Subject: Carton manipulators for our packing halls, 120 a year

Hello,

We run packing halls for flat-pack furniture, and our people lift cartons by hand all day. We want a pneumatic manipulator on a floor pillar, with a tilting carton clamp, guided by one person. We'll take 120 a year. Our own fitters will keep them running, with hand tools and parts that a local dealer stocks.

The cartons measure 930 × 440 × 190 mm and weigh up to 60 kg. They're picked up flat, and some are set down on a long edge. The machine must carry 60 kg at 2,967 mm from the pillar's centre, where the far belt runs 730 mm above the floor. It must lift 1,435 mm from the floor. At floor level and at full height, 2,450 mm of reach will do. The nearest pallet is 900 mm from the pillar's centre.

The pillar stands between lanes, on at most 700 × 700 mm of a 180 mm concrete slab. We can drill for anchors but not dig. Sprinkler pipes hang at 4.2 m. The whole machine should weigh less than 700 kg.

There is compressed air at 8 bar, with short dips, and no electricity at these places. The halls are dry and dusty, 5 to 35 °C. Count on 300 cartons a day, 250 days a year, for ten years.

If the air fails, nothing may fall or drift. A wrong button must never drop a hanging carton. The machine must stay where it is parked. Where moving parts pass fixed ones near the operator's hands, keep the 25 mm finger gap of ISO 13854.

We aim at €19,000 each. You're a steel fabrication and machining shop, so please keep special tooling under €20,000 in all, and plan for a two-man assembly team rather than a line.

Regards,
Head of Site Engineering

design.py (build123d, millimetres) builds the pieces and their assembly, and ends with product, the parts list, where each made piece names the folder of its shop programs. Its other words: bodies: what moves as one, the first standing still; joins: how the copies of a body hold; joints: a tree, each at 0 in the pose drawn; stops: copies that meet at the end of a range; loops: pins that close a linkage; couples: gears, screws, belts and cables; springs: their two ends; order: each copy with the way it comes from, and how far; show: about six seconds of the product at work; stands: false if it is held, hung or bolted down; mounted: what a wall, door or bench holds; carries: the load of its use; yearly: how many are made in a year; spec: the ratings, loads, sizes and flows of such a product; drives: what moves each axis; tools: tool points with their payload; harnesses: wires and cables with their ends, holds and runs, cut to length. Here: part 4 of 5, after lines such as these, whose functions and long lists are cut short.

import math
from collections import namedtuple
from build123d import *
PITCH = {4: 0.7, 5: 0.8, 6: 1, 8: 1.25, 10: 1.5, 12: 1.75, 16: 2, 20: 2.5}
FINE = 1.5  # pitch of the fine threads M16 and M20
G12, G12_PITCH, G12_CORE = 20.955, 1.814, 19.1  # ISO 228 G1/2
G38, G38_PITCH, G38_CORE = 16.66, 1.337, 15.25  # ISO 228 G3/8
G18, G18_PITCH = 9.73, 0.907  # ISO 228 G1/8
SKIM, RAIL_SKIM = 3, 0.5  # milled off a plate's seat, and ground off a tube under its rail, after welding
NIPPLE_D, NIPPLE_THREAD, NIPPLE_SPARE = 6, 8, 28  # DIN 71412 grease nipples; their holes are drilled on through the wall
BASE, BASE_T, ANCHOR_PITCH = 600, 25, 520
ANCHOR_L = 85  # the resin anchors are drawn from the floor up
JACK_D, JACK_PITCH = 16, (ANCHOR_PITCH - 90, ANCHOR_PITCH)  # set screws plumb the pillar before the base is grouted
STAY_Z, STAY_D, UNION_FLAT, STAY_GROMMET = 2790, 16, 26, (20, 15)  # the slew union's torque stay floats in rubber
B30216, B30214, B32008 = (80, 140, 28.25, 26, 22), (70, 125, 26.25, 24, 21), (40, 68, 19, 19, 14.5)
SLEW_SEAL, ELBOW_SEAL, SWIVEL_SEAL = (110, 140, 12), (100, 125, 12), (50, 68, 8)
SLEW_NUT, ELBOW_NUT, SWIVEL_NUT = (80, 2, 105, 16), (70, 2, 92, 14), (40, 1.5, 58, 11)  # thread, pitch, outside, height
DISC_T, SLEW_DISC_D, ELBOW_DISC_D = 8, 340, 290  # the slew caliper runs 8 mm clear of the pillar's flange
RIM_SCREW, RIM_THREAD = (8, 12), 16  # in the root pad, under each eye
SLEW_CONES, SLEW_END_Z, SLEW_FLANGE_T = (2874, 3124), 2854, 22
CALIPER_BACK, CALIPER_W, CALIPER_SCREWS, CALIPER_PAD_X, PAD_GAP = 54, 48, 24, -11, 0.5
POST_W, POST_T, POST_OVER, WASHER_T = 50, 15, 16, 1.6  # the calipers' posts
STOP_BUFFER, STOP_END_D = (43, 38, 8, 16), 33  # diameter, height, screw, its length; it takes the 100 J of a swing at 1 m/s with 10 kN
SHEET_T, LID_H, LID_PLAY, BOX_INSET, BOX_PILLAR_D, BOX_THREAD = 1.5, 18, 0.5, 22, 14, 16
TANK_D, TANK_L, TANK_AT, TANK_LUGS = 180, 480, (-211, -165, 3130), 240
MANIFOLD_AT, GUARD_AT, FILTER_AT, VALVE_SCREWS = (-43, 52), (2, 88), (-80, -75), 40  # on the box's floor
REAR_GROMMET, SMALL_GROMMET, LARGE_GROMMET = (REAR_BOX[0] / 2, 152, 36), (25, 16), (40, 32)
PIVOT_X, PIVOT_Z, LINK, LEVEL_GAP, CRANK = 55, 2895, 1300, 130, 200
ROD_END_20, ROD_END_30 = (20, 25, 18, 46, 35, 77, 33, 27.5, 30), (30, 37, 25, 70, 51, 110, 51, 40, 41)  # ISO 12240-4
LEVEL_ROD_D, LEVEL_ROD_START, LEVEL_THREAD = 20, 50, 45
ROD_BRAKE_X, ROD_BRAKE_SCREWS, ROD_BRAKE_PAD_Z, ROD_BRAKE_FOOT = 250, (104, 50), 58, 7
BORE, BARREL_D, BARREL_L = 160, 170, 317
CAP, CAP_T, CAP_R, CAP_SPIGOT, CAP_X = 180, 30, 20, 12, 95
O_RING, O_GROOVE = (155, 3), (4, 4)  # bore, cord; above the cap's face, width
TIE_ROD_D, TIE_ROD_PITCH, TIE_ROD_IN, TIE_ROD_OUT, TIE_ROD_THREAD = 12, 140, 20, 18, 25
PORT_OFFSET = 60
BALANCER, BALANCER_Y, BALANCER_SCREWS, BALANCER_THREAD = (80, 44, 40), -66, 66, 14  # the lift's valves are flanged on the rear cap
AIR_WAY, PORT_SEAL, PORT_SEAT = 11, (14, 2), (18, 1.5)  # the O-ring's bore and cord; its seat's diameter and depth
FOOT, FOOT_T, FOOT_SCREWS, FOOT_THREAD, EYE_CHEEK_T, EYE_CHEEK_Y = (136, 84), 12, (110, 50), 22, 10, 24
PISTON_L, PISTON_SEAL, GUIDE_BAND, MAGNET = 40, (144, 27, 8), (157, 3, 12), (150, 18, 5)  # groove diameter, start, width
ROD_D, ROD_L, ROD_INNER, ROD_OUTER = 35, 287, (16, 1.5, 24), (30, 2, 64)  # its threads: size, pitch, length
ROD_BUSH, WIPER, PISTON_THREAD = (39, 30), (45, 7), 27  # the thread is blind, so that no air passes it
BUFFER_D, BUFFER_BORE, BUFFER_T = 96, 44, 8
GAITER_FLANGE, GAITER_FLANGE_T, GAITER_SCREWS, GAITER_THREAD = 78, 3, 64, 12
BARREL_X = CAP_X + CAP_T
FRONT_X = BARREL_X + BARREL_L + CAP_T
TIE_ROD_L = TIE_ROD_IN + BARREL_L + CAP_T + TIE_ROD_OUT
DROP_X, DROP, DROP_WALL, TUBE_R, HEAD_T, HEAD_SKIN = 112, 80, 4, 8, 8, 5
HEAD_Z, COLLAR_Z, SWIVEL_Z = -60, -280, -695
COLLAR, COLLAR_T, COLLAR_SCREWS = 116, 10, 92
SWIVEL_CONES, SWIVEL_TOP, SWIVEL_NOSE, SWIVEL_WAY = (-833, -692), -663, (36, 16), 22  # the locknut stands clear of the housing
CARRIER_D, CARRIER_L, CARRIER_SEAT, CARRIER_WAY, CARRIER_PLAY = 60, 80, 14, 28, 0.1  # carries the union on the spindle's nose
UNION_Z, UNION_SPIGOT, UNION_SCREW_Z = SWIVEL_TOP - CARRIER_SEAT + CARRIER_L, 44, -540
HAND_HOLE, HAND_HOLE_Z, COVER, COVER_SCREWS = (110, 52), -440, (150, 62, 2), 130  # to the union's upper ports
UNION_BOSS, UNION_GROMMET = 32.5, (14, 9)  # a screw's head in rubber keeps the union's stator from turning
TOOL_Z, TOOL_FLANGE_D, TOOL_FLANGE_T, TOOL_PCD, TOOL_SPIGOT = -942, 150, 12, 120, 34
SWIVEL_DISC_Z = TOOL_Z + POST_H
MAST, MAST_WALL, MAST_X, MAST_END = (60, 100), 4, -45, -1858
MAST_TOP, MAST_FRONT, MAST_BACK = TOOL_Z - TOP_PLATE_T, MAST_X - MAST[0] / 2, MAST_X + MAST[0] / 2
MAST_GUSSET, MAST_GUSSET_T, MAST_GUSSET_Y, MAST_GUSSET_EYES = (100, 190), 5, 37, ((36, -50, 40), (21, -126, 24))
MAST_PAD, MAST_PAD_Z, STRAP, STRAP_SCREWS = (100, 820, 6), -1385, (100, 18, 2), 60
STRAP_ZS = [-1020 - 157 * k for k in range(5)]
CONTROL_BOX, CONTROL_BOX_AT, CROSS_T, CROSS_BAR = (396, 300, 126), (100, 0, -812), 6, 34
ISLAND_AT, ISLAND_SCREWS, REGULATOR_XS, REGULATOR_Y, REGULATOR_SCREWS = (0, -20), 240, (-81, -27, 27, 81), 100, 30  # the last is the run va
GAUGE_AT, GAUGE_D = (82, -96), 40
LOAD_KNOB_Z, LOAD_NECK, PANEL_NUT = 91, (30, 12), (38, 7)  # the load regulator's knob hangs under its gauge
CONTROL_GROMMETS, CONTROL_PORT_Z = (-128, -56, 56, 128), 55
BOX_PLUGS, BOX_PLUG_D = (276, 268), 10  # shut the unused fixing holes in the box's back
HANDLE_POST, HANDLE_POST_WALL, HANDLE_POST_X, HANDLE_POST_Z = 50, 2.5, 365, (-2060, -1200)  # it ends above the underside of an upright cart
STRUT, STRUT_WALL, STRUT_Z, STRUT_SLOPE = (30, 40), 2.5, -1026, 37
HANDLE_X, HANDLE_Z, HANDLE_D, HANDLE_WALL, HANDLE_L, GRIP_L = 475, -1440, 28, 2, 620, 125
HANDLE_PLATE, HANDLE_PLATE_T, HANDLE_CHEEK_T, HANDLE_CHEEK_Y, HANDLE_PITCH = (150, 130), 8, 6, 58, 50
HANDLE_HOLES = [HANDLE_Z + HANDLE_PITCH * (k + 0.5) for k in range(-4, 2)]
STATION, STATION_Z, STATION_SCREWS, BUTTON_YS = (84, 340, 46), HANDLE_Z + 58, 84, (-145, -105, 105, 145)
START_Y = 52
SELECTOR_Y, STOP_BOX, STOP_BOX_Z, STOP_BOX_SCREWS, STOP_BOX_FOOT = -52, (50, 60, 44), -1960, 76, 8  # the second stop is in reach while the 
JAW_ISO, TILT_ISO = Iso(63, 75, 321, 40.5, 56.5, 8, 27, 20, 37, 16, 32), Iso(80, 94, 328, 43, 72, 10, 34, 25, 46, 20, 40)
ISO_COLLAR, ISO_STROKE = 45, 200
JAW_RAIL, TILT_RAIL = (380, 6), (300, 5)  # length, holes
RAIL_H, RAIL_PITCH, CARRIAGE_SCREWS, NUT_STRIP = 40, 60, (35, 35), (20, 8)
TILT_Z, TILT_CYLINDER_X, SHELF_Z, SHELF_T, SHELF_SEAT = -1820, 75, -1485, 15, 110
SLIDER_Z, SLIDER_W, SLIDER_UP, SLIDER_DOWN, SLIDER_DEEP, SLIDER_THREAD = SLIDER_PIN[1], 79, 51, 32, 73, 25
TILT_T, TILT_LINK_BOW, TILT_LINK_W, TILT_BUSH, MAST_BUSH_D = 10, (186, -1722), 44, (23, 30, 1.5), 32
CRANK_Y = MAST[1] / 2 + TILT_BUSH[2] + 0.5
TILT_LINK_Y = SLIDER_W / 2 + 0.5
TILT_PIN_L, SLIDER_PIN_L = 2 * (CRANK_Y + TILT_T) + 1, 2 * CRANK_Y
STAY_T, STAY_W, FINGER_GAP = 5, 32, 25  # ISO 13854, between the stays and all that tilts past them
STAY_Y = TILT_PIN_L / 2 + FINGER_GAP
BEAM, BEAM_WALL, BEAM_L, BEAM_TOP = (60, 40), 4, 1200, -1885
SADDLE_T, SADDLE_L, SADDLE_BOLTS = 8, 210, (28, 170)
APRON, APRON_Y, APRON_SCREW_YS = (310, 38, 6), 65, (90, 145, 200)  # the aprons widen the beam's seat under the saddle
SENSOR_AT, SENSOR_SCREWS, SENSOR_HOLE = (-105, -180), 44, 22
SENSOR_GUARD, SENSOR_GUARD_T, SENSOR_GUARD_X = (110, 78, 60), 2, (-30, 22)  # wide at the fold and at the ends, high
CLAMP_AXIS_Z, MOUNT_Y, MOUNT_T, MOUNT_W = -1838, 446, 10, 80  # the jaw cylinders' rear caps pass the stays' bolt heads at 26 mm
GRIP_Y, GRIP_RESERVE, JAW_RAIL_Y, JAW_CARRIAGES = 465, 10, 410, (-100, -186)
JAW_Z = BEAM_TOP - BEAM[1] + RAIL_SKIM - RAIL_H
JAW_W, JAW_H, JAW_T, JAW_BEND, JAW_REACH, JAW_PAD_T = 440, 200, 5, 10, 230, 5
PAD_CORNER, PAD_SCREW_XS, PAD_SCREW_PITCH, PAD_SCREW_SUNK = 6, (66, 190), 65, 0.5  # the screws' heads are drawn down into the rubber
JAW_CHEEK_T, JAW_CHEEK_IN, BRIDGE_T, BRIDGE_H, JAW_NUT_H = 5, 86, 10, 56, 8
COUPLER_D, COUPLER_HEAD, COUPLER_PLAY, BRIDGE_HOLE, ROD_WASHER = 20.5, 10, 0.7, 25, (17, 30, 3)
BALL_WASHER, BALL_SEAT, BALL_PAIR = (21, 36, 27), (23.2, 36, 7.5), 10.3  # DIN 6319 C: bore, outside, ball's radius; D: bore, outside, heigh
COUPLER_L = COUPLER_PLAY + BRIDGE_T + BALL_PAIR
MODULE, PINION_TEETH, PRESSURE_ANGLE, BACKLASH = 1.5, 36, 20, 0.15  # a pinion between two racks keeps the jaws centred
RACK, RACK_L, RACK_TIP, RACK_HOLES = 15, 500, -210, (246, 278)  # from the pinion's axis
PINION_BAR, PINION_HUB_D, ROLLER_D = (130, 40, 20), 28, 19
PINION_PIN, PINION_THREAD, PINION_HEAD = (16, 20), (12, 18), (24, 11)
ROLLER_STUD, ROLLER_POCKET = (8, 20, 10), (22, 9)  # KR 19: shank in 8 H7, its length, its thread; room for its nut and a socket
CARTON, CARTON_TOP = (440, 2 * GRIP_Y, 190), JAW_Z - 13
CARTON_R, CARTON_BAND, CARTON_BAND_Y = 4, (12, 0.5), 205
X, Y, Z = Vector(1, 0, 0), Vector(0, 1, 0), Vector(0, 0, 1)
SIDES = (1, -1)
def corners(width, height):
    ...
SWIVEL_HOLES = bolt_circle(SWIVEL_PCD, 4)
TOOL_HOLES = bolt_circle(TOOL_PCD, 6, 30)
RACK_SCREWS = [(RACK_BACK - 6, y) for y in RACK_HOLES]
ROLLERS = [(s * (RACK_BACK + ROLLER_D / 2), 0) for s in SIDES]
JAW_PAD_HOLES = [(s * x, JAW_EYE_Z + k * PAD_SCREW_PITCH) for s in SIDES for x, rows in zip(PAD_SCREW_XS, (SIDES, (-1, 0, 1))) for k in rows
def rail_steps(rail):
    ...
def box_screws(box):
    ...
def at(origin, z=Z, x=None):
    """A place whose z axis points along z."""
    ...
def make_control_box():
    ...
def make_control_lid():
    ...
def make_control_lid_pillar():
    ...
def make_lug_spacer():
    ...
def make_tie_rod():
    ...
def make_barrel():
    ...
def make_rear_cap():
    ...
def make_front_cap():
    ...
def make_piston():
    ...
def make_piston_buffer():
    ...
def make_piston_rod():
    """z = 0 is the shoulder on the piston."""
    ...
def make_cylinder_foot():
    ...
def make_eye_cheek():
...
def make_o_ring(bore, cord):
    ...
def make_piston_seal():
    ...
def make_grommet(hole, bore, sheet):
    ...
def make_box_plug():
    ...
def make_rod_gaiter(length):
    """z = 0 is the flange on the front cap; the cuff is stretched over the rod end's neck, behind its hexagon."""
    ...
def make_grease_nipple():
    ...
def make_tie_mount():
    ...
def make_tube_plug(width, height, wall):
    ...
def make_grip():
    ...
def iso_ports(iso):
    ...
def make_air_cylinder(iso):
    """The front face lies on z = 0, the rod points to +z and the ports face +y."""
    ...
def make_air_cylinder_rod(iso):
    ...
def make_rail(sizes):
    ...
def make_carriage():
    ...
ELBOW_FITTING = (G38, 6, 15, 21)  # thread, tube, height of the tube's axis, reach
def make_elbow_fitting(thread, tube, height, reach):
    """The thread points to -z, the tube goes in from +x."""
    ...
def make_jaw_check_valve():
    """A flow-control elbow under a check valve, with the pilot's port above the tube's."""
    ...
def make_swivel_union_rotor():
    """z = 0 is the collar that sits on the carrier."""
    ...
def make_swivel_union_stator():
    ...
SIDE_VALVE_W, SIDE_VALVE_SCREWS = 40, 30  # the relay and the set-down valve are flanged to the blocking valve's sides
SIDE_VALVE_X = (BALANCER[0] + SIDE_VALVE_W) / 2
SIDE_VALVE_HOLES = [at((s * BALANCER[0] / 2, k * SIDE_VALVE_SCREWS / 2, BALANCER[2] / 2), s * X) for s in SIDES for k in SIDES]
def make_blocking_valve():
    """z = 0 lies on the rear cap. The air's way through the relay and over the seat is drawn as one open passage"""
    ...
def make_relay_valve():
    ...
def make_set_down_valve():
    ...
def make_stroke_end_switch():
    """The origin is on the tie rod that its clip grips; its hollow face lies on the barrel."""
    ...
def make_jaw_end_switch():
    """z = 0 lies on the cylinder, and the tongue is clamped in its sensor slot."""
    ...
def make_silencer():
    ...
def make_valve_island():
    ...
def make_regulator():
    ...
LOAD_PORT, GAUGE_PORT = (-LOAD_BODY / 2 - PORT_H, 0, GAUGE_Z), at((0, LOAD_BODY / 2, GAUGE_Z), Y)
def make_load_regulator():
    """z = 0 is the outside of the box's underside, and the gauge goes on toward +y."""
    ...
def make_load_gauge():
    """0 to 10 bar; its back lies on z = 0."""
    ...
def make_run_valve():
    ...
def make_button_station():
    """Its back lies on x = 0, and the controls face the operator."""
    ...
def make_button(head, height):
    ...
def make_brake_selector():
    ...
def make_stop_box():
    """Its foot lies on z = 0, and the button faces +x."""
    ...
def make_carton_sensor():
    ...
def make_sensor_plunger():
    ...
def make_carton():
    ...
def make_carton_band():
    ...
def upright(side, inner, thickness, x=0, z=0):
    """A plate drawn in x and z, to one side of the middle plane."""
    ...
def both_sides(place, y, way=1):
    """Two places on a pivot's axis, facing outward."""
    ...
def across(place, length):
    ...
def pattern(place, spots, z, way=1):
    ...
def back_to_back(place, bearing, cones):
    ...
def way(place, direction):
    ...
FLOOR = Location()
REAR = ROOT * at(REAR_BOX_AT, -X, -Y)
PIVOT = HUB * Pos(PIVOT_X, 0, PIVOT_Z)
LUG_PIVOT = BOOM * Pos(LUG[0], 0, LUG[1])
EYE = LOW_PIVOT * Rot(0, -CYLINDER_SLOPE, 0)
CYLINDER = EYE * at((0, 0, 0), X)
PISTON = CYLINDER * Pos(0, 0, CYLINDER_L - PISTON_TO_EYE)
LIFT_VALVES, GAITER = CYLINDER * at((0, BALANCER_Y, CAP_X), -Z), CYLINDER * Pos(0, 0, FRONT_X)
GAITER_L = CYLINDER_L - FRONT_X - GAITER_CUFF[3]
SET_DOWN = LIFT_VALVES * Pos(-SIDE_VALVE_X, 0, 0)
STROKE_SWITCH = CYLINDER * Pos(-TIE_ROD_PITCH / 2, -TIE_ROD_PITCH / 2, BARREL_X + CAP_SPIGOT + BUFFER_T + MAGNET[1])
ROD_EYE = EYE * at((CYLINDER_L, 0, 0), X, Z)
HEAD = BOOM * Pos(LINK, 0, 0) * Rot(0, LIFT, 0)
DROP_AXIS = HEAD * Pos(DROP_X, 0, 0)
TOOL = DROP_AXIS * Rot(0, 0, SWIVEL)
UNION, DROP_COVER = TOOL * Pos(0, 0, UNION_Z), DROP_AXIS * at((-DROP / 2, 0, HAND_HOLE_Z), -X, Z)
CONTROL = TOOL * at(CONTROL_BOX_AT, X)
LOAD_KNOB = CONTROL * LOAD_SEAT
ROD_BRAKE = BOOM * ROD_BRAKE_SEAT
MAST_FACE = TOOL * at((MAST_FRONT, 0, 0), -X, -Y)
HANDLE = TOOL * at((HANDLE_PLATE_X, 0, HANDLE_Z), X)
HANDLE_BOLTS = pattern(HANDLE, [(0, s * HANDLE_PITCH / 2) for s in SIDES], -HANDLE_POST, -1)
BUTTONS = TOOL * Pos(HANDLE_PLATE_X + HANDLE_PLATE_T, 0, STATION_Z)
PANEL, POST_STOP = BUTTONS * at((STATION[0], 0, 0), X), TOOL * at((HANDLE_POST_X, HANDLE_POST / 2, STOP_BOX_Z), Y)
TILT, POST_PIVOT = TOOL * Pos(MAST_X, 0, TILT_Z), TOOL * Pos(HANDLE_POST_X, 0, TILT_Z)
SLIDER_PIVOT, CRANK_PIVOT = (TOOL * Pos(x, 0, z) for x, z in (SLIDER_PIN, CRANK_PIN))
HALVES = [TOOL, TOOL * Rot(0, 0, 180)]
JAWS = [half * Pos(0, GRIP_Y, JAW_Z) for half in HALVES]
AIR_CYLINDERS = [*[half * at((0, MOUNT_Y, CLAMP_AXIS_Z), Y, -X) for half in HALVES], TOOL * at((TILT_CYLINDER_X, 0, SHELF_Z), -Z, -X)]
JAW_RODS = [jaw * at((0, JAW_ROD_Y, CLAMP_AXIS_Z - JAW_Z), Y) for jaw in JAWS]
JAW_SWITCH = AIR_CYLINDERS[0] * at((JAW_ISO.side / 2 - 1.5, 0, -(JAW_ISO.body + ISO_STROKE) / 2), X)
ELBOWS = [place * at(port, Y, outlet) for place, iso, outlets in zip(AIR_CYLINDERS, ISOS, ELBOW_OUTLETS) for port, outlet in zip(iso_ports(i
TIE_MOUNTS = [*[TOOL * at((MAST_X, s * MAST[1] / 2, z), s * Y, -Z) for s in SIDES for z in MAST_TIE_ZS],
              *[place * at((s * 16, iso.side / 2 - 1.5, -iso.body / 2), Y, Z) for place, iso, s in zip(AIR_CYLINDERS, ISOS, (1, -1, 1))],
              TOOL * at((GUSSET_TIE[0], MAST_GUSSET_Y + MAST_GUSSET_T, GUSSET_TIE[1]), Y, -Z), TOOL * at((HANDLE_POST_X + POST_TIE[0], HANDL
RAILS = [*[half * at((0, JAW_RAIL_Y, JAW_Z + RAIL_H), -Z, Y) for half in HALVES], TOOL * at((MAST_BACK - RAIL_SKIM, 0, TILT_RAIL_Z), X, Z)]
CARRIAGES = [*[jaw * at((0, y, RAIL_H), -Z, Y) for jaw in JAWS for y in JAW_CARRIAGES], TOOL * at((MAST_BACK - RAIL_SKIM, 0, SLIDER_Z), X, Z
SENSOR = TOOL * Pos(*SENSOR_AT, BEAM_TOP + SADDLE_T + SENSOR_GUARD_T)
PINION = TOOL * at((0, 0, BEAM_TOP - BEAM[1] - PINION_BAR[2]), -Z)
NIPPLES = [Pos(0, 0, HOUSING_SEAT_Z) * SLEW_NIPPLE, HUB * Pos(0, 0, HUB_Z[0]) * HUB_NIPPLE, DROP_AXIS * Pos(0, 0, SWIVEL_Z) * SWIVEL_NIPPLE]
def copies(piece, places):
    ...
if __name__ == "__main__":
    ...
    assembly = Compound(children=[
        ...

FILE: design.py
        *copies(make_cap_screw(5, 12), pattern(ROD_BRAKE, corners(*ROD_BRAKE_SCREWS), ROD_BRAKE_FOOT)),  # Lift brake screw

        *copies(make_eye_cheek(), [EYE * upright(s, EYE_CHEEK_Y, EYE_CHEEK_T) for s in SIDES]),  # Eye cheek
        CYLINDER * Pos(0, 0, CAP_X - FOOT_T) * make_cylinder_foot(),  # Cylinder foot-1
        *copies(make_cap_screw(10, 30), pattern(CYLINDER, corners(*FOOT_SCREWS), CAP_X - FOOT_T, -1)),  # Foot screw
        CYLINDER * Pos(0, 0, CAP_X) * make_rear_cap(),  # Rear cap-1
        CYLINDER * Pos(0, 0, BARREL_X) * make_barrel(),  # Barrel-1
        CYLINDER * at((0, 0, FRONT_X), -Z, -X) * make_front_cap(),  # Front cap-1
        *copies(make_o_ring(*O_RING), [CYLINDER * Pos(0, 0, BARREL_X + BARREL_L / 2 - s * (BARREL_L / 2 - O_GROOVE[0] - O_GROOVE[1] / 2)) for s in SIDES]),  # Cap seal
        *copies(make_tie_rod(), pattern(CYLINDER, corners(TIE_ROD_PITCH, TIE_ROD_PITCH), BARREL_X - TIE_ROD_IN)),  # Tie rod
        *copies(make_nylon_nut(12), pattern(CYLINDER, corners(TIE_ROD_PITCH, TIE_ROD_PITCH), FRONT_X)),  # Tie rod nut
        CYLINDER * Pos(0, 0, FRONT_X - CAP_T - CAP_SPIGOT) * make_ring(ROD_D, *ROD_BUSH),  # Rod bush-1
        CYLINDER * Pos(0, 0, FRONT_X - WIPER[1]) * make_lip_seal(ROD_D, *WIPER),  # Rod wiper-1
        CYLINDER * Pos(-PORT_OFFSET, 0, FRONT_X) * make_silencer(),  # Silencer-1
        GAITER * make_rod_gaiter(GAITER_L),  # Rod gaiter-1
        *copies(make_button_screw(4, 12), pattern(GAITER, corners(GAITER_SCREWS, GAITER_SCREWS), GAITER_FLANGE_T)),  # Gaiter screw
        LIFT_VALVES * Pos(0, 0, -PORT_SEAT[1] / 2) * make_o_ring(*PORT_SEAL),  # Port seal-1
        LIFT_VALVES * make_blocking_valve(),  # Blocking valve-1
        LIFT_VALVES * Pos(SIDE_VALVE_X, 0, 0) * make_relay_valve(),  # Relay valve-1
        SET_DOWN * make_set_down_valve(),  # Set-down valve-1
        *copies(make_cap_screw(6, 50), pattern(LIFT_VALVES, [(s * BALANCER_SCREWS / 2, 0) for s in SIDES], BALANCER[2])),  # Lift valve screw
        *copies(make_cap_screw(5, 50), [LIFT_VALVES * hole * Pos(0, 0, SIDE_VALVE_W) for hole in SIDE_VALVE_HOLES]),  # Side valve screw
        STROKE_SWITCH * make_stroke_end_switch(),  # Stroke end switch-1
        PISTON * make_piston(),  # Piston-1
        *copies(make_piston_buffer(), [PISTON * Pos(0, 0, z) for z in (-BUFFER_T, PISTON_L)]),  # Piston buffer
        PISTON * Pos(0, 0, PISTON_SEAL[1] + 0.5) * make_piston_seal(),  # Piston seal-1
        PISTON * Pos(0, 0, GUIDE_BAND[1]) * make_circlip(GUIDE_BAND[0], BORE - 0.1, GUIDE_BAND[2]),  # Guide band-1
        PISTON * Pos(0, 0, MAGNET[1]) * make_circlip(MAGNET[0], BORE - 2, MAGNET[2]),  # Piston magnet-1
        PISTON * Pos(0, 0, PISTON_L) * make_piston_rod(),  # Piston rod-1
        ROD_EYE * make_rod_end(ROD_END_30),  # Piston rod end-1
        ROD_EYE * make_rod_end_ball(ROD_END_30),  # Piston rod end ball-1
        ROD_EYE * at((0, 0, -ROD_END_30[5]), -Z) * make_nut(30, 15),  # Piston rod nut-1
        *copies(make_lug_spacer(), both_sides(LUG_PIVOT, ROD_END_30[1] / 2)),  # Lug spacer

        *copies(make_head_side(), [HEAD * upright(s, DROP / 2 - HEAD_T, HEAD_T) for s in SIDES]),  # Head side
        HEAD * make_head_back(),  # Head back-1
        DROP_AXIS * Pos(0, 0, COLLAR_Z + COLLAR_T) * make_upper_drop_tube(),  # Upper drop tube-1
        *copies(make_collar_flange(), [DROP_AXIS * Pos(0, 0, z) for z in (COLLAR_Z, COLLAR_Z - COLLAR_T)]),  # Collar flange
        *copies(make_cap_screw(8, 35), pattern(DROP_AXIS, corners(COLLAR_SCREWS, COLLAR_SCREWS), COLLAR_Z + COLLAR_T)),  # Collar screw
        *copies(make_nylon_nut(8), pattern(DROP_AXIS, corners(COLLAR_SCREWS, COLLAR_SCREWS), COLLAR_Z - COLLAR_T, -1)),  # Collar nut
        DROP_AXIS * Pos(0, 0, SWIVEL_Z + COLLAR_T) * make_lower_drop_tube(),  # Lower drop tube-1
        DROP_AXIS * Pos(0, 0, SWIVEL_Z) * make_drop_flange(),  # Drop flange-1
        DROP_AXIS * Pos(0, 0, SWIVEL_Z) * make_swivel_housing(),  # Swivel housing-1
        *copies(make_cap_screw(8, 20), pattern(DROP_AXIS, SWIVEL_HOLES, SWIVEL_Z + COLLAR_T)),  # Swivel screw
        *copies(make_bearing_cup(B32008), back_to_back(TOOL, B32008, SWIVEL_CONES)),  # Swivel bearing cup
        *copies(make_bearing_cone(B32008), back_to_back(TOOL, B32008, SWIVEL_CONES)),  # Swivel bearing cone
        DROP_AXIS * at((0, 0, SWIVEL_DISC_Z - DISC_T / 2 + SWIVEL_SEAL[2]), -Z) * make_lip_seal(*SWIVEL_SEAL),  # Swivel seal-1
        TOOL * Pos(0, 0, TOOL_Z) * make_swivel_spindle(),  # Swivel spindle-1
        TOOL * at((0, 0, SWIVEL_CONES[1] + SWIVEL_NUT[3]), -Z) * make_locknut(*SWIVEL_NUT),  # Swivel locknut-1
        UNION * make_union_carrier(),  # Union carrier-1
        *copies(make_set_screw(6, 10), [UNION * place * Pos(0, 0, 10 - CARRIER_PLAY / 2) for place in CARRIER_SCREWS]),  # Carrier screw
        UNION * make_swivel_union_rotor(),  # Swivel union rotor-1
        DROP_AXIS * Pos(0, 0, UNION_Z) * make_swivel_union_stator(),  # Swivel union stator-1
        DROP_AXIS * at((0, DROP / 2, UNION_SCREW_Z), Y) * make_grommet(*UNION_GROMMET, DROP_WALL),  # Union grommet-1
        DROP_AXIS * at((0, UNION_BOSS, UNION_SCREW_Z), Y) * make_cap_screw(6, 10),  # Union screw-1
        DROP_COVER * make_drop_cover(),  # Drop cover-1
        *copies(make_button_screw(6, 8), pattern(DROP_COVER, [(s * COVER_SCREWS / 2, 0) for s in SIDES], COVER[2])),  # Cover screw
        *copies(make_grease_nipple(), NIPPLES),  # Grease nipple

        TOOL * Pos(0, 0, MAST_TOP) * make_mast_top(),  # Mast top-1
        *copies(make_hex_bolt(12, 25), pattern(TOOL, TOOL_HOLES, TOOL_Z + TOOL_FLANGE_T)),  # Tool bolt
        TOOL * Pos(MAST_X, 0, MAST_END) * make_mast(),  # Mast-1
        across(TILT, MAST[1]) * make_mast_bush(),  # Mast bush-1
        *copies(make_mast_gusset(), [TOOL * upright(s, MAST_GUSSET_Y, MAST_GUSSET_T, MAST_BACK, MAST_TOP) for s in SIDES]),  # Mast gusset
        MAST_FACE * Pos(0, MAST_PAD_Z, 0) * make_mast_pad(),  # Mast pad-1
        *copies(make_pad_strap(), pattern(MAST_FACE, [(0, z) for z in STRAP_ZS], MAST_PAD[2])),  # Pad strap
        *copies(make_button_screw(4, 12), pattern(MAST_FACE, [(s * STRAP_SCREWS / 2, z) for z in STRAP_ZS for s in SIDES], MAST_PAD[2] + STRAP[2])),  # Strap screw
        CONTROL * Pos(0, 0, -CROSS_T) * make_box_cross(),  # Box cross-1
        CONTROL * make_control_box(),  # Control box-1
        *copies(make_box_plug(), pattern(CONTROL, corners(*BOX_PLUGS), 0, -1)),  # Box plug
        CONTROL * at((0, 0, CONTROL_BOX[2] + 2 * SHEET_T), -Z) * make_control_lid(),  # Control lid-1
        *copies(make_control_lid_pillar(), pattern(CONTROL, box_screws(CONTROL_BOX), SHEET_T)),  # Control lid pillar
        CONTROL * Pos(*ISLAND_AT, SHEET_T) * make_valve_island(),  # Valve island-1
        *copies(make_regulator(), pattern(CONTROL, [(x, REGULATOR_Y) for x in REGULATOR_XS[:-1]], SHEET_T)),  # Regulator
        CONTROL * Pos(REGULATOR_XS[-1], REGULATOR_Y, SHEET_T) * make_run_valve(),  # Run valve-1
        LOAD_KNOB * make_load_regulator(),  # Load regulator-1
        LOAD_KNOB * GAUGE_PORT * make_load_gauge(),  # Load gauge-1
        LOAD_KNOB * make_ring(LOAD_NECK[0], *PANEL_NUT),  # Panel nut-1
        *copies(make_grommet(*LARGE_GROMMET, SHEET_T), [*[CONTROL * at((x, -CONTROL_BOX[1] / 2, CONTROL_PORT_Z), -Y) for x in CONTROL_GROMMETS], REAR * at(REAR_GROMMET, X)]),  # Large grommet
        TOOL * Pos(MAST_BACK, 0, STRUT_Z) * Rot(0, 90 + STRUT_SLOPE, 0) * make_handle_strut(),  # Handle strut-1
        TOOL * Pos(HANDLE_POST_X, 0, HANDLE_POST_Z[0]) * make_handle_post(),  # Handle post-1
        *copies(make_tube_plug(HANDLE_POST, HANDLE_POST, HANDLE_POST_WALL), [TOOL * at((HANDLE_POST_X, 0, z), -s * Z) for z, s in zip(HANDLE_POST_Z, SIDES)]),  # Post plug
        *copies(make_post_sleeve(), [TOOL * at((HANDLE_POST_X, 0, z), X) for z in HANDLE_HOLES]),  # Post sleeve
        across(POST_PIVOT, TILT_PIN_L) * make_post_bar(),  # Post bar-1
        *copies(make_stay_spacer(), [p for place in (TILT, POST_PIVOT) for p in both_sides(place, TILT_PIN_L / 2)]),  # Stay spacer
        *copies(make_handle_stay(), [TILT * upright(s, STAY_Y, STAY_T) for s in SIDES]),  # Handle stay
        *copies(make_hex_bolt(10, 50), [p for place in (TILT, POST_PIVOT) for p in both_sides(place, STAY_Y + STAY_T)]),  # Handle stay bolt
        HANDLE * make_handle_plate(),  # Handle plate-1
        *copies(make_hex_bolt(8, 60), [place * Pos(0, 0, WASHER_T) for place in HANDLE_BOLTS]),  # Handle bolt
        *copies(make_handle_cheek(), [TOOL * upright(s, HANDLE_CHEEK_Y, HANDLE_CHEEK_T, HANDLE_X, HANDLE_Z) for s in SIDES]),  # Handle cheek
        TOOL * at((HANDLE_X, 0, HANDLE_Z), Y) * make_handlebar(),  # Handlebar-1
        *copies(make_grip(), both_sides(TOOL * Pos(HANDLE_X, 0, HANDLE_Z), HANDLE_L / 2)),  # Grip
        BUTTONS * make_button_station(),  # Button station-1
        *copies(make_button(28, 9), [PANEL * Pos(y, 0, 0) for y in BUTTON_YS]),  # Push button
        PANEL * Pos(START_Y, 0, 0) * make_button(28, 9),  # Start button-1
        PANEL * Pos(SELECTOR_Y, 0, 0) * make_brake_selector(),  # Brake selector-1
        PANEL * make_button(32, 20),  # Stop button-1
        POST_STOP * make_stop_box(),  # Stop box-1
        POST_STOP * at((STOP_BOX[0] / 2, 0, STOP_BOX[2] / 2), X) * make_button(32, 20),  # Stop box button-1
        *copies(make_button_screw(4, 12), pattern(POST_STOP, [(0, s * STOP_BOX_SCREWS / 2) for s in SIDES], STOP_BOX_FOOT)),  # Stop box screw
        *copies(make_cap_screw(6, 20), pattern(HANDLE, [(s * STATION_SCREWS / 2, STATION_Z - HANDLE_Z) for s in SIDES], 0, -1)),  # Station screw

        TOOL * Pos(TILT_CYLINDER_X, 0, SHELF_Z - SHELF_T) * make_tilt_shelf(),  # Tilt shelf-1
        AIR_CYLINDERS[2] * make_air_cylinder(TILT_ISO),  # Tilt cylinder-1
        AIR_CYLINDERS[2] * make_air_cylinder_rod(TILT_ISO),  # Tilt cylinder rod-1
        *copies(make_cap_screw(10, 30), pattern(AIR_CYLINDERS[2], corners(TILT_ISO.screws, TILT_ISO.screws), SHELF_T)),  # Tilt cylinder screw
        *copies(make_air_cylinder(JAW_ISO), AIR_CYLINDERS[:2]),  # Jaw cylinder
        *copies(make_air_cylinder_rod(JAW_ISO), [place * Pos(0, 0, GRIP_RESERVE) for place in AIR_CYLINDERS[:2]]),  # Jaw cylinder rod
        *copies(make_cap_screw(8, 25), [p for place in AIR_CYLINDERS[:2] for p in pattern(place, corners(JAW_ISO.screws, JAW_ISO.screws), MOUNT_T)]),  # Jaw cylinder screw
        *copies(make_jaw_check_valve(), ELBOWS[0:4:2]),  # Jaw check valve
        JAW_SWITCH * make_jaw_end_switch(),  # Jaw end switch-1
        *copies(make_elbow_fitting(*ELBOW_FITTING), ELBOWS[1:4:2] + ELBOWS[4:]),  # Elbow fitting
        *copies(make_tie_mount(), TIE_MOUNTS),  # Tie mount
        *copies(make_rail(JAW_RAIL), RAILS[:2]),  # Jaw rail
        *copies(make_carriage(), CARRIAGES[:-1]),  # Jaw carriage
        *copies(make_beam_strip(), [place * at((0, 0, RAIL_SKIM - BEAM_WALL), -Z) for place in RAILS[:2]]),  # Beam strip
        RAILS[2] * make_rail(TILT_RAIL),  # Tilt rail-1
        CARRIAGES[-1] * make_carriage(),  # Tilt carriage-1
        RAILS[2] * at((0, 0, RAIL_SKIM - MAST_WALL), -Z) * make_mast_strip(),  # Mast strip-1
        *copies(make_cap_screw(6, 25), [place * Pos(step, 0, 13) for place, sizes in zip(RAILS, (JAW_RAIL, JAW_RAIL, TILT_RAIL)) for step in rail_steps(sizes)]),  # Rail screw
        CARRIAGES[-1] * Pos(0, 0, RAIL_H) * make_tilt_slider(),  # Tilt slider-1
        *copies(make_cap_screw(6, 80), pattern(CARRIAGES[-1], corners(*CARRIAGE_SCREWS), RAIL_H + SLIDER_DEEP)),  # Slider screw
        TOOL * Pos(TILT_CYLINDER_X, 0, SLIDER_Z + SLIDER_UP) * make_nut(20, 10),  # Slider nut-1
        across(SLIDER_PIVOT, SLIDER_PIN_L) * make_slider_pin(),  # Slider pin-1
        *copies(make_tilt_link(), [SLIDER_PIVOT * upright(s, TILT_LINK_Y, TILT_T) for s in SIDES]),  # Tilt link
        *copies(make_flanged_bush(), both_sides(TILT, CRANK_Y, -1) + [p for place in (SLIDER_PIVOT, CRANK_PIVOT) for p in both_sides(place, TILT_LINK_Y + TILT_T)]),  # Tilt bush
        *copies(make_tilt_pin(), [across(place, TILT_PIN_L) for place in (TILT, CRANK_PIVOT)]),  # Tilt pin
        across(CRANK_PIVOT, SLIDER_W) * make_crank_spacer(),  # Crank spacer-1
        *copies(make_tilt_crank(), [TILT * upright(s, CRANK_Y, TILT_T) for s in SIDES]),  # Tilt crank

        TOOL * Pos(0, 0, BEAM_TOP) * make_saddle(),  # Saddle-1
        *copies(make_saddle_apron(), [TOOL * at((-s * BEAM[0] / 2 - APRON[2] * (s > 0), 0, BEAM_TOP), X) for s in SIDES]),  # Saddle apron
        *copies(make_hex_bolt(6, 12), [TOOL * at((-s * (BEAM[0] / 2 + APRON[2]), y, BEAM_TOP - BEAM[1] / 2), -s * X) for s in SIDES for y in APRON_SCREW_YS]),  # Apron bolt
        *copies(make_hex_bolt(8, 60), pattern(TOOL, corners(*SADDLE_BOLTS), BEAM_TOP - BEAM[1], -1)),  # Saddle bolt
        *copies(make_nylon_nut(8), pattern(TOOL, corners(*SADDLE_BOLTS), BEAM_TOP + SADDLE_T)),  # Saddle nut
        TOOL * at((0, 0, BEAM_TOP - BEAM[1] / 2), -Y) * make_clamp_beam(),  # Clamp beam-1
        *copies(make_beam_sleeve(), pattern(TOOL, corners(*SADDLE_BOLTS), BEAM_TOP - BEAM[1] / 2)),  # Beam sleeve
        *copies(make_tube_plug(*BEAM, BEAM_WALL), both_sides(TOOL * Pos(0, 0, BEAM_TOP - BEAM[1] / 2), BEAM_L / 2)),  # Beam plug
        *copies(make_cylinder_mount(), AIR_CYLINDERS[:2]),  # Cylinder mount
        *copies(make_jaw_plate(), JAWS),  # Jaw plate
        *copies(make_jaw_cheek(), [jaw * at((s * JAW_CHEEK_IN / 2 - JAW_CHEEK_T * (s < 0), 0, 0), X) for jaw in JAWS for s in SIDES]),  # Jaw cheek
        *copies(make_jaw_bridge(), [rod * Pos(0, 0, COUPLER_PLAY) for rod in JAW_RODS]),  # Jaw bridge
        *copies(make_jaw_pad(), [jaw * at((0, JAW_PAD_T, 0), -Y) for jaw in JAWS]),  # Jaw pad
        *copies(make_countersunk_screw(5, 16), [jaw * at((x, PAD_SCREW_SUNK, z), -Y) for jaw in JAWS for x, z in JAW_PAD_HOLES]),  # Jaw pad screw

        *copies(make_nylon_nut(5), [jaw * at((x, JAW_OUT, z), Y) for jaw in JAWS for x, z in JAW_PAD_HOLES]),  # Jaw pad nut
        *copies(make_button_screw(6, 12), [p for place in CARRIAGES[:-1] for p in pattern(place, corners(*CARRIAGE_SCREWS), RAIL_H + JAW_T)]),  # Jaw screw
        *copies(make_nut(16, JAW_NUT_H), [rod * Pos(0, 0, -ROD_WASHER[2] - JAW_NUT_H) for rod in JAW_RODS]),  # Jaw nut
        *copies(make_ring(*ROD_WASHER), [rod * Pos(0, 0, -ROD_WASHER[2]) for rod in JAW_RODS]),  # Rod washer
        *copies(make_ball_seat(), [rod * Pos(0, 0, COUPLER_L - BALL_PAIR) for rod in JAW_RODS]),  # Seat washer
        *copies(make_ball_washer(), [rod * Pos(0, 0, COUPLER_L - BALL_PAIR) for rod in JAW_RODS]),  # Spherical washer
        *copies(make_rod_coupler(), JAW_RODS),  # Rod coupler
        PINION * at((0, 0, 0), -Z) * make_pinion_bar(),  # Pinion bar-1
        PINION * at((0, 0, PINION_PIN[1]), -Z) * make_pinion(),  # Jaw pinion-1
        PINION * make_shoulder_screw(),  # Pinion screw-1
        *copies(make_rack_roller(), pattern(PINION, ROLLERS, 0)),  # Rack roller
        *copies(make_nut(8, 6.8), pattern(PINION, ROLLERS, ROLLER_POCKET[1] - PINION_BAR[2], -1)),  # Roller nut
        *copies(make_rack(), [half * Pos(0, 0, JAW_Z) for half in HALVES]),  # Jaw rack
        *copies(make_button_screw(6, 16), [p for half in HALVES for p in pattern(half, RACK_SCREWS, JAW_Z - JAW_T, -1)]),  # Rack screw
        SENSOR * Pos(0, 0, -SENSOR_GUARD_T) * make_sensor_guard(),  # Sensor guard-1
        SENSOR * make_carton_sensor(),  # Carton sensor-1
        SENSOR * make_sensor_plunger(),  # Sensor plunger-1
        *copies(make_cap_screw(6, 16), pattern(SENSOR, [(0, s * SENSOR_SCREWS / 2) for s in SIDES], 6)),  # Sensor screw
        TOOL * Pos(0, 0, CARTON_TOP) * make_carton(),  # Carton-1
        *copies(make_carton_band(), both_sides(TOOL * Pos(0, 0, CARTON_TOP - CARTON[2] / 2), CARTON_BAND_Y)),  # Carton band
    ])


# Pieces

DARK, LIGHT, PALE, BLACK = "#06429a paint", "#12a5e2 paint", "#cfd2d2 paint", "black paint"
ZINC, BLACKENED, GROUND = "zinc steel", "blackened steel", "ground steel"
S355, DC01, C45, CRMO, FREE_CUTTING, ALUMINIUM = "structural steel S355", "steel DC01", "steel C45", "alloy steel 42CrMo4", "free-cutting steel 11SMnPb30", "aluminium 6061-T6"


def made(material, finish, *names, **more):
    return {name: {"folder": name.lower().replace(" ", "_"), "material": material, "finish": finish, **more} for name in names}


def standard(name, *uses, finish=ZINC):
    return {use: {"bought": name, "finish": finish} for use in uses}


def unit(name, *parts):
    """parts: piece, material, finish, grams and its threads."""
    return {piece: {"bought": name, "material": material, "finish": finish, "grams": grams, **({"threads": threads} if threads else {})}
            for piece, material, finish, grams, *threads in parts}


def springy(pieces):
    return {name: {**piece, "flexible": True} for name, piece in pieces.items()}


def thread(male, size, pitch, start, direction, length):
    return {"male": male, "d": size, "pitch": pitch, "from": list(Vector(start)), "to": list(Vector(start) + direction * length)}


def pipe_stud(size, length, direction=-Z):
    return thread(True, size, {G12: G12_PITCH, G38: G38_PITCH, G18: G18_PITCH}[size], (0, 0, 0), direction, length)


def tapped(size, spots, direction, length):
    return [thread(False, size, PITCH[size], start, direction, length) for start in spots]


def bearing_unit(joint, number, sizes, grams):
    return unit(f"ISO 355 tapered roller bearing {number}, bore {sizes[0]}, outside {sizes[1]}",
                (f"{joint} bearing cup", "bearing steel 100Cr6", GROUND, grams[0]), (f"{joint} bearing cone", "bearing steel 100Cr6", GROUND, grams[1]))


def locknut_unit(joint, sizes, grams):
    size, pitch, _, height = sizes
    return unit(f"bearing locknut M{size} x {pitch} with locking screw", (f"{joint} locknut", "steel", BLACKENED, grams, thread(False, size, pitch, (0, 0, 0), Z, height)))


def seal_unit(piece, sizes, grams):
    return unit("radial shaft seal {} x {} x {}, NBR".format(*sizes), (piece, "rubber NBR", "black rubber", grams))


def rod_end_unit(piece, sizes, pitch, load, grams):
    return unit(f"ISO 12240-4 rod end, bore {sizes[0]}, tapped M{sizes[0]} x {pitch}, {load} kN",
                (piece, "steel", BLACKENED, grams[0], thread(False, sizes[0], pitch, (0, 0, -sizes[5]), Z, sizes[6])), (f"{piece} ball", "bearing steel", "chrome", grams[1]))


def force(bar, bore, rod=0):
    return bar / 10 * math.pi / 4 * (bore ** 2 - rod ** 2)


def cylinder_unit(use, iso, grams):
    ports = [thread(False, G38, G38_PITCH, port, -Y, 10) for port in iso_ports(iso)]
    return unit(f"ISO air cylinder {iso.bore} x {ISO_STROKE}, magnetic piston, {force(6, iso.bore):.0f} N at 6 bar",
                (f"{use} cylinder", "aluminium", "anodised aluminium", grams[0], *tapped(iso.screw, corners(iso.screws, iso.screws), -Z, 16), *ports),
                (f"{use} cylinder rod", "chromed steel C45", "chrome", grams[1], thread(True, iso.thread, FINE, (0, 0, iso.shoulder), Z, iso.thread_l)))


def rail_unit(use, length):
    return unit(f"profile rail and carriage 25, standard, {length} long, 26.5 kN", (f"{use} rail", "bearing steel", GROUND, round(3.21 * length)),
                (f"{use} carriage", "bearing steel", GROUND, 510, *tapped(6, [(x, y, RAIL_H) for x, y in corners(*CARRIAGE_SCREWS)], -Z, 8)))


PIECES = {
    **made(S355, DARK, "Base plate", "Pillar tube", "Gusset", "Pillar flange", "Head tube", "Hatch", "Inlet plate", "Mast top", "Mast", "Mast bush", "Mast gusset", "Box cross",
           "Handle strut", "Handle post", "Post sleeve", "Post bar", "Handle stay", "Tilt shelf", "Tilt link", "Tilt crank", "Saddle", "Saddle apron", "Jaw plate", "Jaw cheek", "Jaw bridge"),
    **made(S355, LIGHT, "Root pad", "Tip pad", "Stop block", "Arm side", "Root liner", "Tip liner", "Arm top", "Arm bottom", "Slew caliper post", "Box cheek", "Tank cheek", "Box frame",
           "Hanger top", "Hanger cheek", "Hose bridge", "Elbow post", "Caliper post", "Link side", "Link top", "Link bottom", "Doubler", "Pivot boss", "Eye cheek", "Cylinder foot",
           "Head boss", "Head side", "Head back", "Upper drop tube", "Collar flange", "Lower drop tube", "Drop cover", "Drop flange"),
    **made(S355, BLACK, "Slew housing", "Housing flange", "Handle plate", "Handle cheek", "Handlebar"),
    **made(S355, ZINC, "Slew disc", "Elbow disc", "Clamp beam", "Beam sleeve", "Cylinder mount", "Beam strip", "Mast strip", "Pinion bar"),
    **made(DC01, ZINC, "Slew shield", "Elbow shield"),
    **made(DC01, DARK, "Rear box", "Rear lid"),
    **made(DC01, PALE, "Control box", "Control lid"),
    **made(DC01, BLACK, "Pad strap"),
    **made(DC01, "#70747a paint", "Sensor guard"),
    **made(CRMO, BLACKENED, "Slew spindle", "Elbow spindle", "Hanger pin", "Link pin", "Rear level pin", "Front level pin", "Tilt pin", "Slider pin"),
    **made(CRMO, ZINC, "Swivel spindle"),
    **made(C45, BLACKENED, "Elbow hub"),
    **made(C45, BLACKENED, "Levelling rod", threads=[thread(True, LEVEL_ROD_D, FINE, (0, 0, z), s * Z, LEVEL_THREAD) for z, s in zip((0, LINK - 2 * LEVEL_ROD_START), SIDES)]),
    **made(C45, ZINC, "Swivel housing"),
    **made(C45, ZINC, "Tie rod", threads=[thread(True, TIE_ROD_D, PITCH[TIE_ROD_D], (0, 0, z), s * Z, TIE_ROD_THREAD) for z, s in zip((0, TIE_ROD_L), SIDES)]),
    **made(C45, "chrome", "Piston rod", threads=[thread(True, *ROD_INNER[:2], (0, 0, 0), -Z, ROD_INNER[2]), thread(True, *ROD_OUTER[:2], (0, 0, ROD_L), Z, ROD_OUTER[2])]),
    **made(FREE_CUTTING, ZINC, "Union stay", "Stay spacer", "Distance ring", "Pivot spacer", "Head spacer", "Lug spacer", "Rear level spacer", "Front level spacer", "Crank spacer"),
    **made(FREE_CUTTING, ZINC, "Rod coupler", threads=[thread(False, JAW_ISO.thread, FINE, (0, 0, 0), Z, COUPLER_L + COUPLER_HEAD)]),
    **made(ALUMINIUM, "anodised aluminium", "Barrel"),
    **made(ALUMINIUM, "anodised aluminium", "Tilt slider", threads=[thread(False, TILT_ISO.thread, FINE, (SLIDER_UP, 0, SLIDER_AXIS), -X, SLIDER_THREAD)]),
    **made(ALUMINIUM, "aluminium", "Rear lid pillar", "Control lid pillar", "Union carrier"),
    **made(ALUMINIUM, "aluminium", "Piston", threads=[thread(False, *ROD_INNER[:2], (0, 0, PISTON_L), -Z, PISTON_THREAD)]),
    **made(ALUMINIUM, "aluminium", "Front cap"),
    **made(ALUMINIUM, "aluminium", "Rear cap", threads=tapped(TIE_ROD_D, corners(TIE_ROD_PITCH, TIE_ROD_PITCH), Z, CAP_T)),
    **made("rubber NR", "black rubber", "Jaw pad"),
    **made("rubber NBR", "black rubber", "Piston buffer"),
    **made("rubber EPDM", "#8b8f94 rubber", "Mast pad"),

    **standard(f"ROD M20x{ANCHOR_L}", "Anchor rod"),
    **standard("ISO7089 M20", "Anchor washer"),
    **standard("ISO4032 M20", "Anchor nut"),
    **standard("ISO4035 M16x1.5", "Jaw nut"),
    **standard("ISO7089 M16", "Rod washer"),
    **standard("ISO4032 M8", "Roller nut"),
    **standard("ISO7040 M12", "Flange nut", "Tie rod nut"),
    **standard("ISO7040 M8", "Collar nut", "Saddle nut"),
    **standard("ISO7040 M5", "Jaw pad nut"),
    **standard("ISO4035 M20x1.5", "Levelling nut", "Slider nut"),
    **standard("ISO7089 M8", "Washer"),
    **standard("ISO4017 M12x60", "Housing bolt"),
    **standard("ISO4017 M12x50", "Splice bolt"),
    **standard("ISO4017 M12x25", "Pin bolt", "Tool bolt"),
    **standard("ISO4017 M10x35", "Pad bolt"),
    **standard("ISO4017 M10x50", "Handle stay bolt"),
    **standard("ISO4017 M10x20", "Reservoir bolt"),
    **standard("ISO4017 M8x90", "Stay bolt"),
    **standard("ISO4017 M8x60", "Handle bolt", "Saddle bolt"),
    **standard("ISO4017 M8x55", "Elbow caliper bolt"),
    **standard("ISO4017 M8x30", "Caliper bolt"),
    **standard("ISO4017 M{}x{}".format(*RIM_SCREW), "Rim screw"),
    **standard("ISO4017 M6x12", "Apron bolt"),
    **standard("ISO4762 M10x30", "Hub screw", "Foot screw", "Tilt cylinder screw"),
    **standard("ISO4762 M8x35", "Collar screw"),
    **standard("ISO4762 M8x25", "Jaw cylinder screw"),
    **standard("ISO4762 M8x20", "Swivel screw"),
    **standard("ISO4762 M6x80", "Slider screw"),
    **standard("ISO4762 M6x50", "Lift valve screw"),
    **standard("ISO4762 M6x30", "Inlet screw"),
    **standard("ISO4762 M6x25", "Rail screw"),
    **standard("ISO4762 M6x20", "Station screw"),
    **standard("ISO4762 M6x16", "Sensor screw"),
    **standard("ISO4762 M6x10", "Union screw"),
    **standard("ISO4762 M5x50", "Side valve screw"),
    **standard("ISO4762 M5x12", "Lift brake screw"),
    **standard("ISO7380 M10x20", "Small pin screw"),
    **standard("ISO7380 M6x20", "Box screw"),
    **standard("ISO7380 M6x16", "Rack screw"),
    **standard("ISO7380 M6x12", "Lid screw", "Valve screw", "Hatch screw", "Jaw screw", finish=BLACKENED),
    **standard("ISO7380 M6x8", "Cover screw"),
    **standard("ISO7380 M4x12", "Strap screw", "Stop box screw", "Gaiter screw", finish=BLACKENED),
    **standard("ISO10642 M5x16", "Jaw pad screw"),
    **standard(f"ISO4026 M{JACK_D}x{BASE_T}", "Jack screw"),
    **standard("ISO4026 M6x10", "Carrier screw", finish=BLACKENED),
    **unit("shoulder screw {} x {}, M{}, ISO 7379, 12.9".format(*PINION_PIN, PINION_THREAD[0]),
           ("Pinion screw", "steel", BLACKENED, 84, thread(True, PINION_THREAD[0], PITCH[PINION_THREAD[0]], (0, 0, 0), -Z, PINION_THREAD[1]))),
    **unit("shim ring 30 x 42 x 1, steel, DIN 988", ("Shim", "steel", GROUND, 5)),
    **unit("shim ring 20 x 28 x 1, steel, DIN 988", ("Small shim", "steel", GROUND, 2)),
    **unit("large washer ISO 7093 M12, 13 x 37 x 3", ("Pin washer", ZINC, ZINC, 22)),
    **unit("large washer ISO 7093 M10, 10.5 x 30 x 2.5", ("Small pin washer", ZINC, ZINC, 12)),
    **unit("spherical washer DIN 6319 C 21, case-hardened", ("Spherical washer", "steel", BLACKENED, 23)),
    **unit("conical seat washer DIN 6319 D 23.2, case-hardened", ("Seat washer", "steel", BLACKENED, 29)),
    **unit("thin nut ISO 8675 M30 x 2", ("Piston rod nut", "steel", BLACKENED, 120, thread(False, *ROD_OUTER[:2], (0, 0, 0), Z, 15))),
    **springy(unit("internal circlip DIN 472 62 x 2", ("Pivot circlip", "spring steel", BLACKENED, 11))),
    **springy(unit("external circlip DIN 471 65 x 2.5", ("Elbow circlip", "spring steel", BLACKENED, 20))),

    **bearing_unit("Slew", 30216, B30216, (528, 1072)),
    **bearing_unit("Elbow", 30214, B30214, (412, 838)),
    **bearing_unit("Swivel", 32008, B32008, (89, 181)),
    **locknut_unit("Slew", SLEW_NUT, 420),
    **locknut_unit("Elbow", ELBOW_NUT, 280),
    **locknut_unit("Swivel", SWIVEL_NUT, 105),
    **seal_unit("Slew seal", SLEW_SEAL, 95),
    **seal_unit("Elbow seal", ELBOW_SEAL, 75),
    **seal_unit("Swivel seal", SWIVEL_SEAL, 20),
    **unit("double-row ball bearing 4206-2RS, 30 x 62 x 20, static 20.8 kN", ("Pivot bearing outer ring", "bearing steel", GROUND, 115), ("Pivot bearing inner ring", "bearing steel", GROUND, 160)),
    **rod_end_unit("Levelling rod end", ROD_END_20, FINE, 42.5, (286, 94)),
    **rod_end_unit("Piston rod end", ROD_END_30, ROD_OUTER[1], 88, (852, 278)),
    **unit("flanged composite bush 20 x 23 x 11.5, PTFE-lined", ("Tilt bush", "bronze", "bronze", 12)),
    **unit("wrapped bush 35 x 39 x 30, PTFE-lined", ("Rod bush", "bronze", "bronze", 52)),
    **unit("rod wiper 35 x 45 x 7, NBR", ("Rod wiper", "rubber NBR", "black rubber", 4)),
    **unit("low-friction pneumatic piston seal 160 x 144 x 7.5, NBR", ("Piston seal", "rubber NBR", "black rubber", 28)),
    **springy(unit("piston guide band 160 x 157 x 12, slit", ("Guide band", "PTFE", "brown plastic", 35))),
    **standard("ORING {}x{}".format(*O_RING), "Cap seal", finish="black rubber"),
    **standard("ORING {}x{}".format(*PORT_SEAL), "Port seal", finish="black rubber"),
    **unit("rubber-bonded magnet strip 5 x 4, 476 long", ("Piston magnet", "rubber NBR", "black rubber", 35)),
    **unit("vented rod gaiter 80 x 57, 85 to 325 long, with a steel-backed flange and a cuff for 40 mm", ("Rod gaiter", "rubber NBR", "black rubber", 150)),
    **rail_unit("Jaw", JAW_RAIL[0]),
    **rail_unit("Tilt", TILT_RAIL[0]),
    **unit(f"gear rack, module {MODULE}, {RACK} x {RACK} x {RACK_L}, two holes M6", ("Jaw rack", C45, BLACKENED, 780, *tapped(6, RACK_SCREWS, Z, RACK))),
    **unit(f"spur gear, module {MODULE}, {PINION_TEETH} teeth, hardened, with a dry bush", ("Jaw pinion", C45, BLACKENED, 257)),
    **unit("cam follower KR 19, sealed", ("Rack roller", "bearing steel", GROUND, 29, thread(True, 8, PITCH[8], (0, 0, ROLLER_STUD[2] - ROLLER_STUD[1]), -Z, ROLLER_STUD[2]))),
    **unit("co-polyester profile damper {} x {}, screw M{} x {}, 112 J in 18 mm".format(*STOP_BUFFER),
           ("Stop buffer", "TPE", "black plastic", 55, thread(True, STOP_BUFFER[2], PITCH[STOP_BUFFER[2]], (0, 0, 0), -Z, STOP_BUFFER[3]))),
    **cylinder_unit("Jaw", JAW_ISO, (1980, 920)),
    **cylinder_unit("Tilt", TILT_ISO, (3040, 1520)),
    **unit("floating, spring-applied disc brake caliper, 4000 N, released by 5.5 bar on two 70 mm pistons",
           ("Brake caliper", "aluminium", "aluminium", 950, *tapped(8, [(CALIPER_BACK, s * CALIPER_SCREWS / 2, 0) for s in SIDES], -X, 16)), ("Brake piston", "steel", BLACKENED, 350)),
    **unit("floating, spring-applied rod brake caliper for a 20 mm rod, sintered pads, 4000 N, released by 5.5 bar",
           ("Lift brake", "aluminium", BLACK, 1750), ("Lift brake piston", "aluminium", BLACKENED, 200)),
    **unit("rotary air union G1/2, 12 mm tube, 10 bar", ("Slew union rotor", "steel", ZINC, 180, pipe_stud(G12, 12, Z)),
           ("Slew union stator", "aluminium", "aluminium", 330, *tapped(8, [(-UNION_FLAT, 0, STAY_Z - SLEW_END_Z)], X, 17))),
    **unit("rotary air union, five passages, push-in ports, 10 bar", ("Swivel union rotor", "steel", ZINC, 650),
           ("Swivel union stator", "aluminium", "aluminium", 550, *tapped(6, [(0, UNION_BOSS, UNION_SCREW_Z - UNION_Z)], -Y, 12))),
    **unit("lockable, venting angle ball valve G1/2 with quick coupling, 16 bar", ("Inlet valve", "brass", "nickel", 290, pipe_stud(G12, 10)), ("Inlet valve handle", "aluminium", "red paint", 25)),
    **unit("air reservoir 10 litres, 11 bar, EN 286-1, with drain cock",
           ("Reservoir", "steel", "#0757b4 paint", 5600, thread(False, G12, G12_PITCH, (0, 0, TANK_L / 2 + 8), -Z, 14), *tapped(10, [(0, TANK_D / 2 + 5, s * TANK_LUGS / 2) for s in SIDES], -Y, 16))),
    **unit("reservoir block G1/2 with check valve and 10 bar safety valve", ("Reservoir valve block", "aluminium", BLACK, 280, pipe_stud(G12, 12))),
    **unit("filter-regulator G1/2, 40 micron, 0.5 to 10 bar, with gauge and automatic drain", ("Filter regulator", "aluminium", "dark grey paint", 650, *tapped(6, [(s * VALVE_SCREWS / 2, 0) for s in SIDES], Z, 12))),
    **unit("distributor block, three galleries, eight push-in ports, 10 bar", ("Air manifold", "aluminium", "anodised aluminium", 950, *tapped(6, [(0, s * VALVE_SCREWS / 2) for s in SIDES], Z, 12))),
    **unit("3/2 shut-off and exhaust valve G1/2, held open by its own inlet above 6.5 bar", ("Supply guard", "aluminium", "anodised aluminium", 450, *tapped(6, [(s * VALVE_SCREWS / 2, 0) for s in SIDES], Z, 12))),
    **unit("flanged 2/2 blocking valve, tight both ways, two pilots, with filling flow fuse and push-in ports, 10 bar",
           ("Blocking valve", "aluminium", BLACK, 380, *[thread(False, 5, PITCH[5], hole.position, -hole.z_axis.direction, 14) for hole in SIDE_VALVE_HOLES])),
    **unit("flanged, pilot-operated precision relay valve with inlet check and exhaust restrictor, 1,200 Nl/min, 10 bar", ("Relay valve", "aluminium", BLACK, 230)),
    **unit("flanged 3/2 pressure threshold valve, switches on falling pressure, 1 to 8 bar", ("Set-down valve", "aluminium", BLACK, 200)),
    **unit("magnetic 3/2 cylinder switch, normally open, with its clip for a 12 mm tie rod, 4 mm push-in ports", ("Stroke end switch", "aluminium", "anodised aluminium", 70)),
    **unit("magnetic 3/2 cylinder switch, normally shut, with its clip for a 6 mm slot, 4 mm push-in ports", ("Jaw end switch", "aluminium", "anodised aluminium", 20)),
    **unit("self-holding 3/2 start valve with a 2 s on-delay, spring return, 10 bar", ("Run valve", "aluminium", "anodised aluminium", 330, *tapped(6, [(s * REGULATOR_SCREWS / 2, 0) for s in SIDES], Z, 12))),
    **unit("pilot-operated check valve G3/8 with flow control, 6 mm tube, 4 mm pilot, 10 bar", ("Jaw check valve", "brass", "nickel", 85, pipe_stud(G38, 8))),
    **unit("air-logic valve island, eight slices with a detented memory and a timer, push-in ports, 10 bar", ("Valve island", "aluminium", "anodised aluminium", 3200, *tapped(6, [(s * ISLAND_SCREWS / 2, 0) for s in SIDES], Z, 12))),
    **unit("precision pressure regulator G1/8, 0.1 to 8 bar, with gauge", ("Regulator", "aluminium", "dark grey paint", 300, *tapped(6, [(s * REGULATOR_SCREWS / 2, 0) for s in SIDES], Z, 12))),
    **unit("panel-mounted precision regulator, 0.1 to 8 bar, with stops for its knob, 4 mm push-in ports",
           ("Load regulator", "aluminium", "dark grey paint", 260, thread(True, LOAD_NECK[0], FINE, (0, 0, -SHEET_T), Z, LOAD_NECK[1] + SHEET_T), thread(False, G18, G18_PITCH, GAUGE_PORT.position, -Y, 10))),
    **unit(f"pressure gauge {GAUGE_D}, G1/8 at the back, 0 to 10 bar", ("Load gauge", "ABS", "white plastic", 50, pipe_stud(G18, 8))),
    **unit(f"knurled panel nut M{LOAD_NECK[0]} x {FINE}", ("Panel nut", "PA6", "black plastic", 4, thread(False, LOAD_NECK[0], FINE, (0, 0, 0), Z, PANEL_NUT[1]))),
    **unit("pneumatic push-button station, five shrouded 3/2 buttons, a selector and a latching stop button",
           ("Button station", "PA6-GF30", "dark grey plastic", 750, *tapped(6, [(0, s * STATION_SCREWS / 2, 0) for s in SIDES], X, 15)),
           ("Push button", "PA6", "black plastic", 12), ("Start button", "PA6", "black plastic", 12), ("Brake selector", "PA6", "black plastic", 14), ("Stop button", "PA6", "red plastic", 20)),
    **unit("latching 3/2 stop button in its box, 4 mm push-in ports", ("Stop box", "PA6-GF30", "dark grey plastic", 130), ("Stop box button", "PA6", "red plastic", 20)),
    **unit("3/2 plunger valve, 25 mm travel, switching at 5 mm, 4 mm push-in ports", ("Carton sensor", "aluminium", "anodised aluminium", 240), ("Sensor plunger", "steel", ZINC, 70)),
    **unit("push-in fitting G1/2, 12 mm tube, 10 bar", ("Straight fitting", "brass", "nickel", 55, pipe_stud(G12, 8))),
    **unit("push-in flow-control elbow G3/8, 6 mm tube, swivelling, 10 bar", ("Elbow fitting", "brass", "nickel", 34, pipe_stud(G38, 8))),
    **unit("exhaust throttle with porous plastic silencer G3/8, set to 4 mm", ("Silencer", "HDPE", "white plastic", 14, pipe_stud(G38, 9))),
    **unit("rubber grommet 14 x 9 x 4", ("Union grommet", "rubber", "black rubber", 2)),
    **unit("rubber grommet 20 x 15 x 3", ("Stay grommet", "rubber", "black rubber", 3)),
    **unit("rubber grommet 80 x 74 x 5", ("Arm grommet", "rubber", "black rubber", 12)),
    **unit("rubber grommet 25 x 16 x 5", ("Small grommet", "rubber", "black rubber", 5)),
    **unit("rubber grommet 40 x 32 x 1.5", ("Large grommet", "rubber", "black rubber", 6)),
    **unit("blind rubber grommet 10 x 1.5", ("Box plug", "rubber", "black rubber", 1)),
    **unit("grease nipple DIN 71412 A, M6", ("Grease nipple", "steel", ZINC, 3, thread(True, NIPPLE_D, PITCH[NIPPLE_D], (0, 0, 0), -Z, 5.5))),
    **unit("self-adhesive cable tie mount 20 x 20", ("Tie mount", "PA6", "black plastic", 1)),
    **unit("ribbed tube plug 50 x 50", ("Post plug", "LDPE", "black plastic", 16)),
    **unit("ribbed tube plug 60 x 40", ("Beam plug", "LDPE", "black plastic", 15)),
    **unit("closed handlebar grip 28 x 125", ("Grip", "rubber", "black rubber", 60)),
    "Carton": {"bought": "corrugated carton {1} x {0} x {2}".format(*CARTON), "material": "card", "finish": "#b98c60 paint", "grams": 1000, "prop": True},
    "Carton band": {"bought": "PP strapping {} x {}".format(*CARTON_BAND), "material": "PP", "finish": "white plastic", "grams": 6, "flexible": True, "prop": True},
}


# Order of assembly. Each step also says which body its copies move with.
# Frames are welded, machined and painted before any bought part goes on; a group lists both in one run
# Screws in tapped holes, the tie rods and the piston rod go in with threadlocker, and the bearings with grease; neither is listed

BODIES = {"pillar": []}
FITTINGS = ["Jaw check valve-1", "Elbow fitting-1", "Jaw check valve-2", "Elbow fitting-2", "Elbow fitting-3", "Elbow fitting-4"]  # in the small cylinders' ports


def some(name, first=1, last=None):
    return [f"{name}-{k}" for k in range(first, (last or first) + 1)]


def put(body, names, place=None, direction=Z, travel=100):
    names = [names] if isinstance(names, str) else names
    for k, name in enumerate(names):
        if body:
            BODIES.setdefault(body if isinstance(body, str) else body[k], []).append(name)
    return {"put": names} if place is None else {"put": names, "from": way(place, Vector(direction).normalized()), "travel": travel}


def pair(body, name, place, first=1, travel=60, direction=Y):
    """Two copies, one from each side."""
    return [put(body, f"{name}-{first + k}", place, s * direction, travel) for k, s in enumerate(SIDES)]


def led(body, names, place, *moves):
    """Copies that reach their place by several moves, given from the place outward."""
    return {**put(body, names), "path": [way(place, move) for move in moves]}


def halves(body, name, first, count, place, along, aside):
    """A ring of fasteners round a tube: each half comes in from its side, then along the axis."""
    half = count // 2
    return [led(body, some(name, first + k * half, first + k * half + half - 1), place, along, s * aside) for k, s in enumerate(SIDES)]


def group(name, *steps):
    return {"group": name, "steps": list(steps)}


def fit(name, place=None, direction=Z, travel=100):
    return put(None, f"@{name}", place, direction, travel)


def cartridge(joint, outer, inner, inboard, flange, travel):
    """The spindle is pressed into the cone at its flange, which a sleeve backs through the housing. The other cone slides on afterwards."""
    first, second = (put((outer, inner), [f"{joint} bearing cup-{k}", f"{joint} bearing cone-{k}"], FLOOR, s * flange, 80) for k, s in zip((inboard, 3 - inboard), SIDES))
    return [first, put(outer, f"{joint} seal-1", FLOOR, flange), put(inner, f"{joint} spindle-1", FLOOR, flange, travel), second]


def pivot_set(outer, inner, spacer, first):
    bearings = [put((outer, inner), [f"Pivot bearing outer ring-{first + k}", f"Pivot bearing inner ring-{first + k}"], PIVOT, s * Y, 50) for k, s in enumerate(SIDES)]
    return [bearings[0], put(inner, spacer, PIVOT, -Y, 120), bearings[1], *pair(outer, "Pivot circlip", PIVOT, first), *pair(inner, "Distance ring", PIVOT, first)]
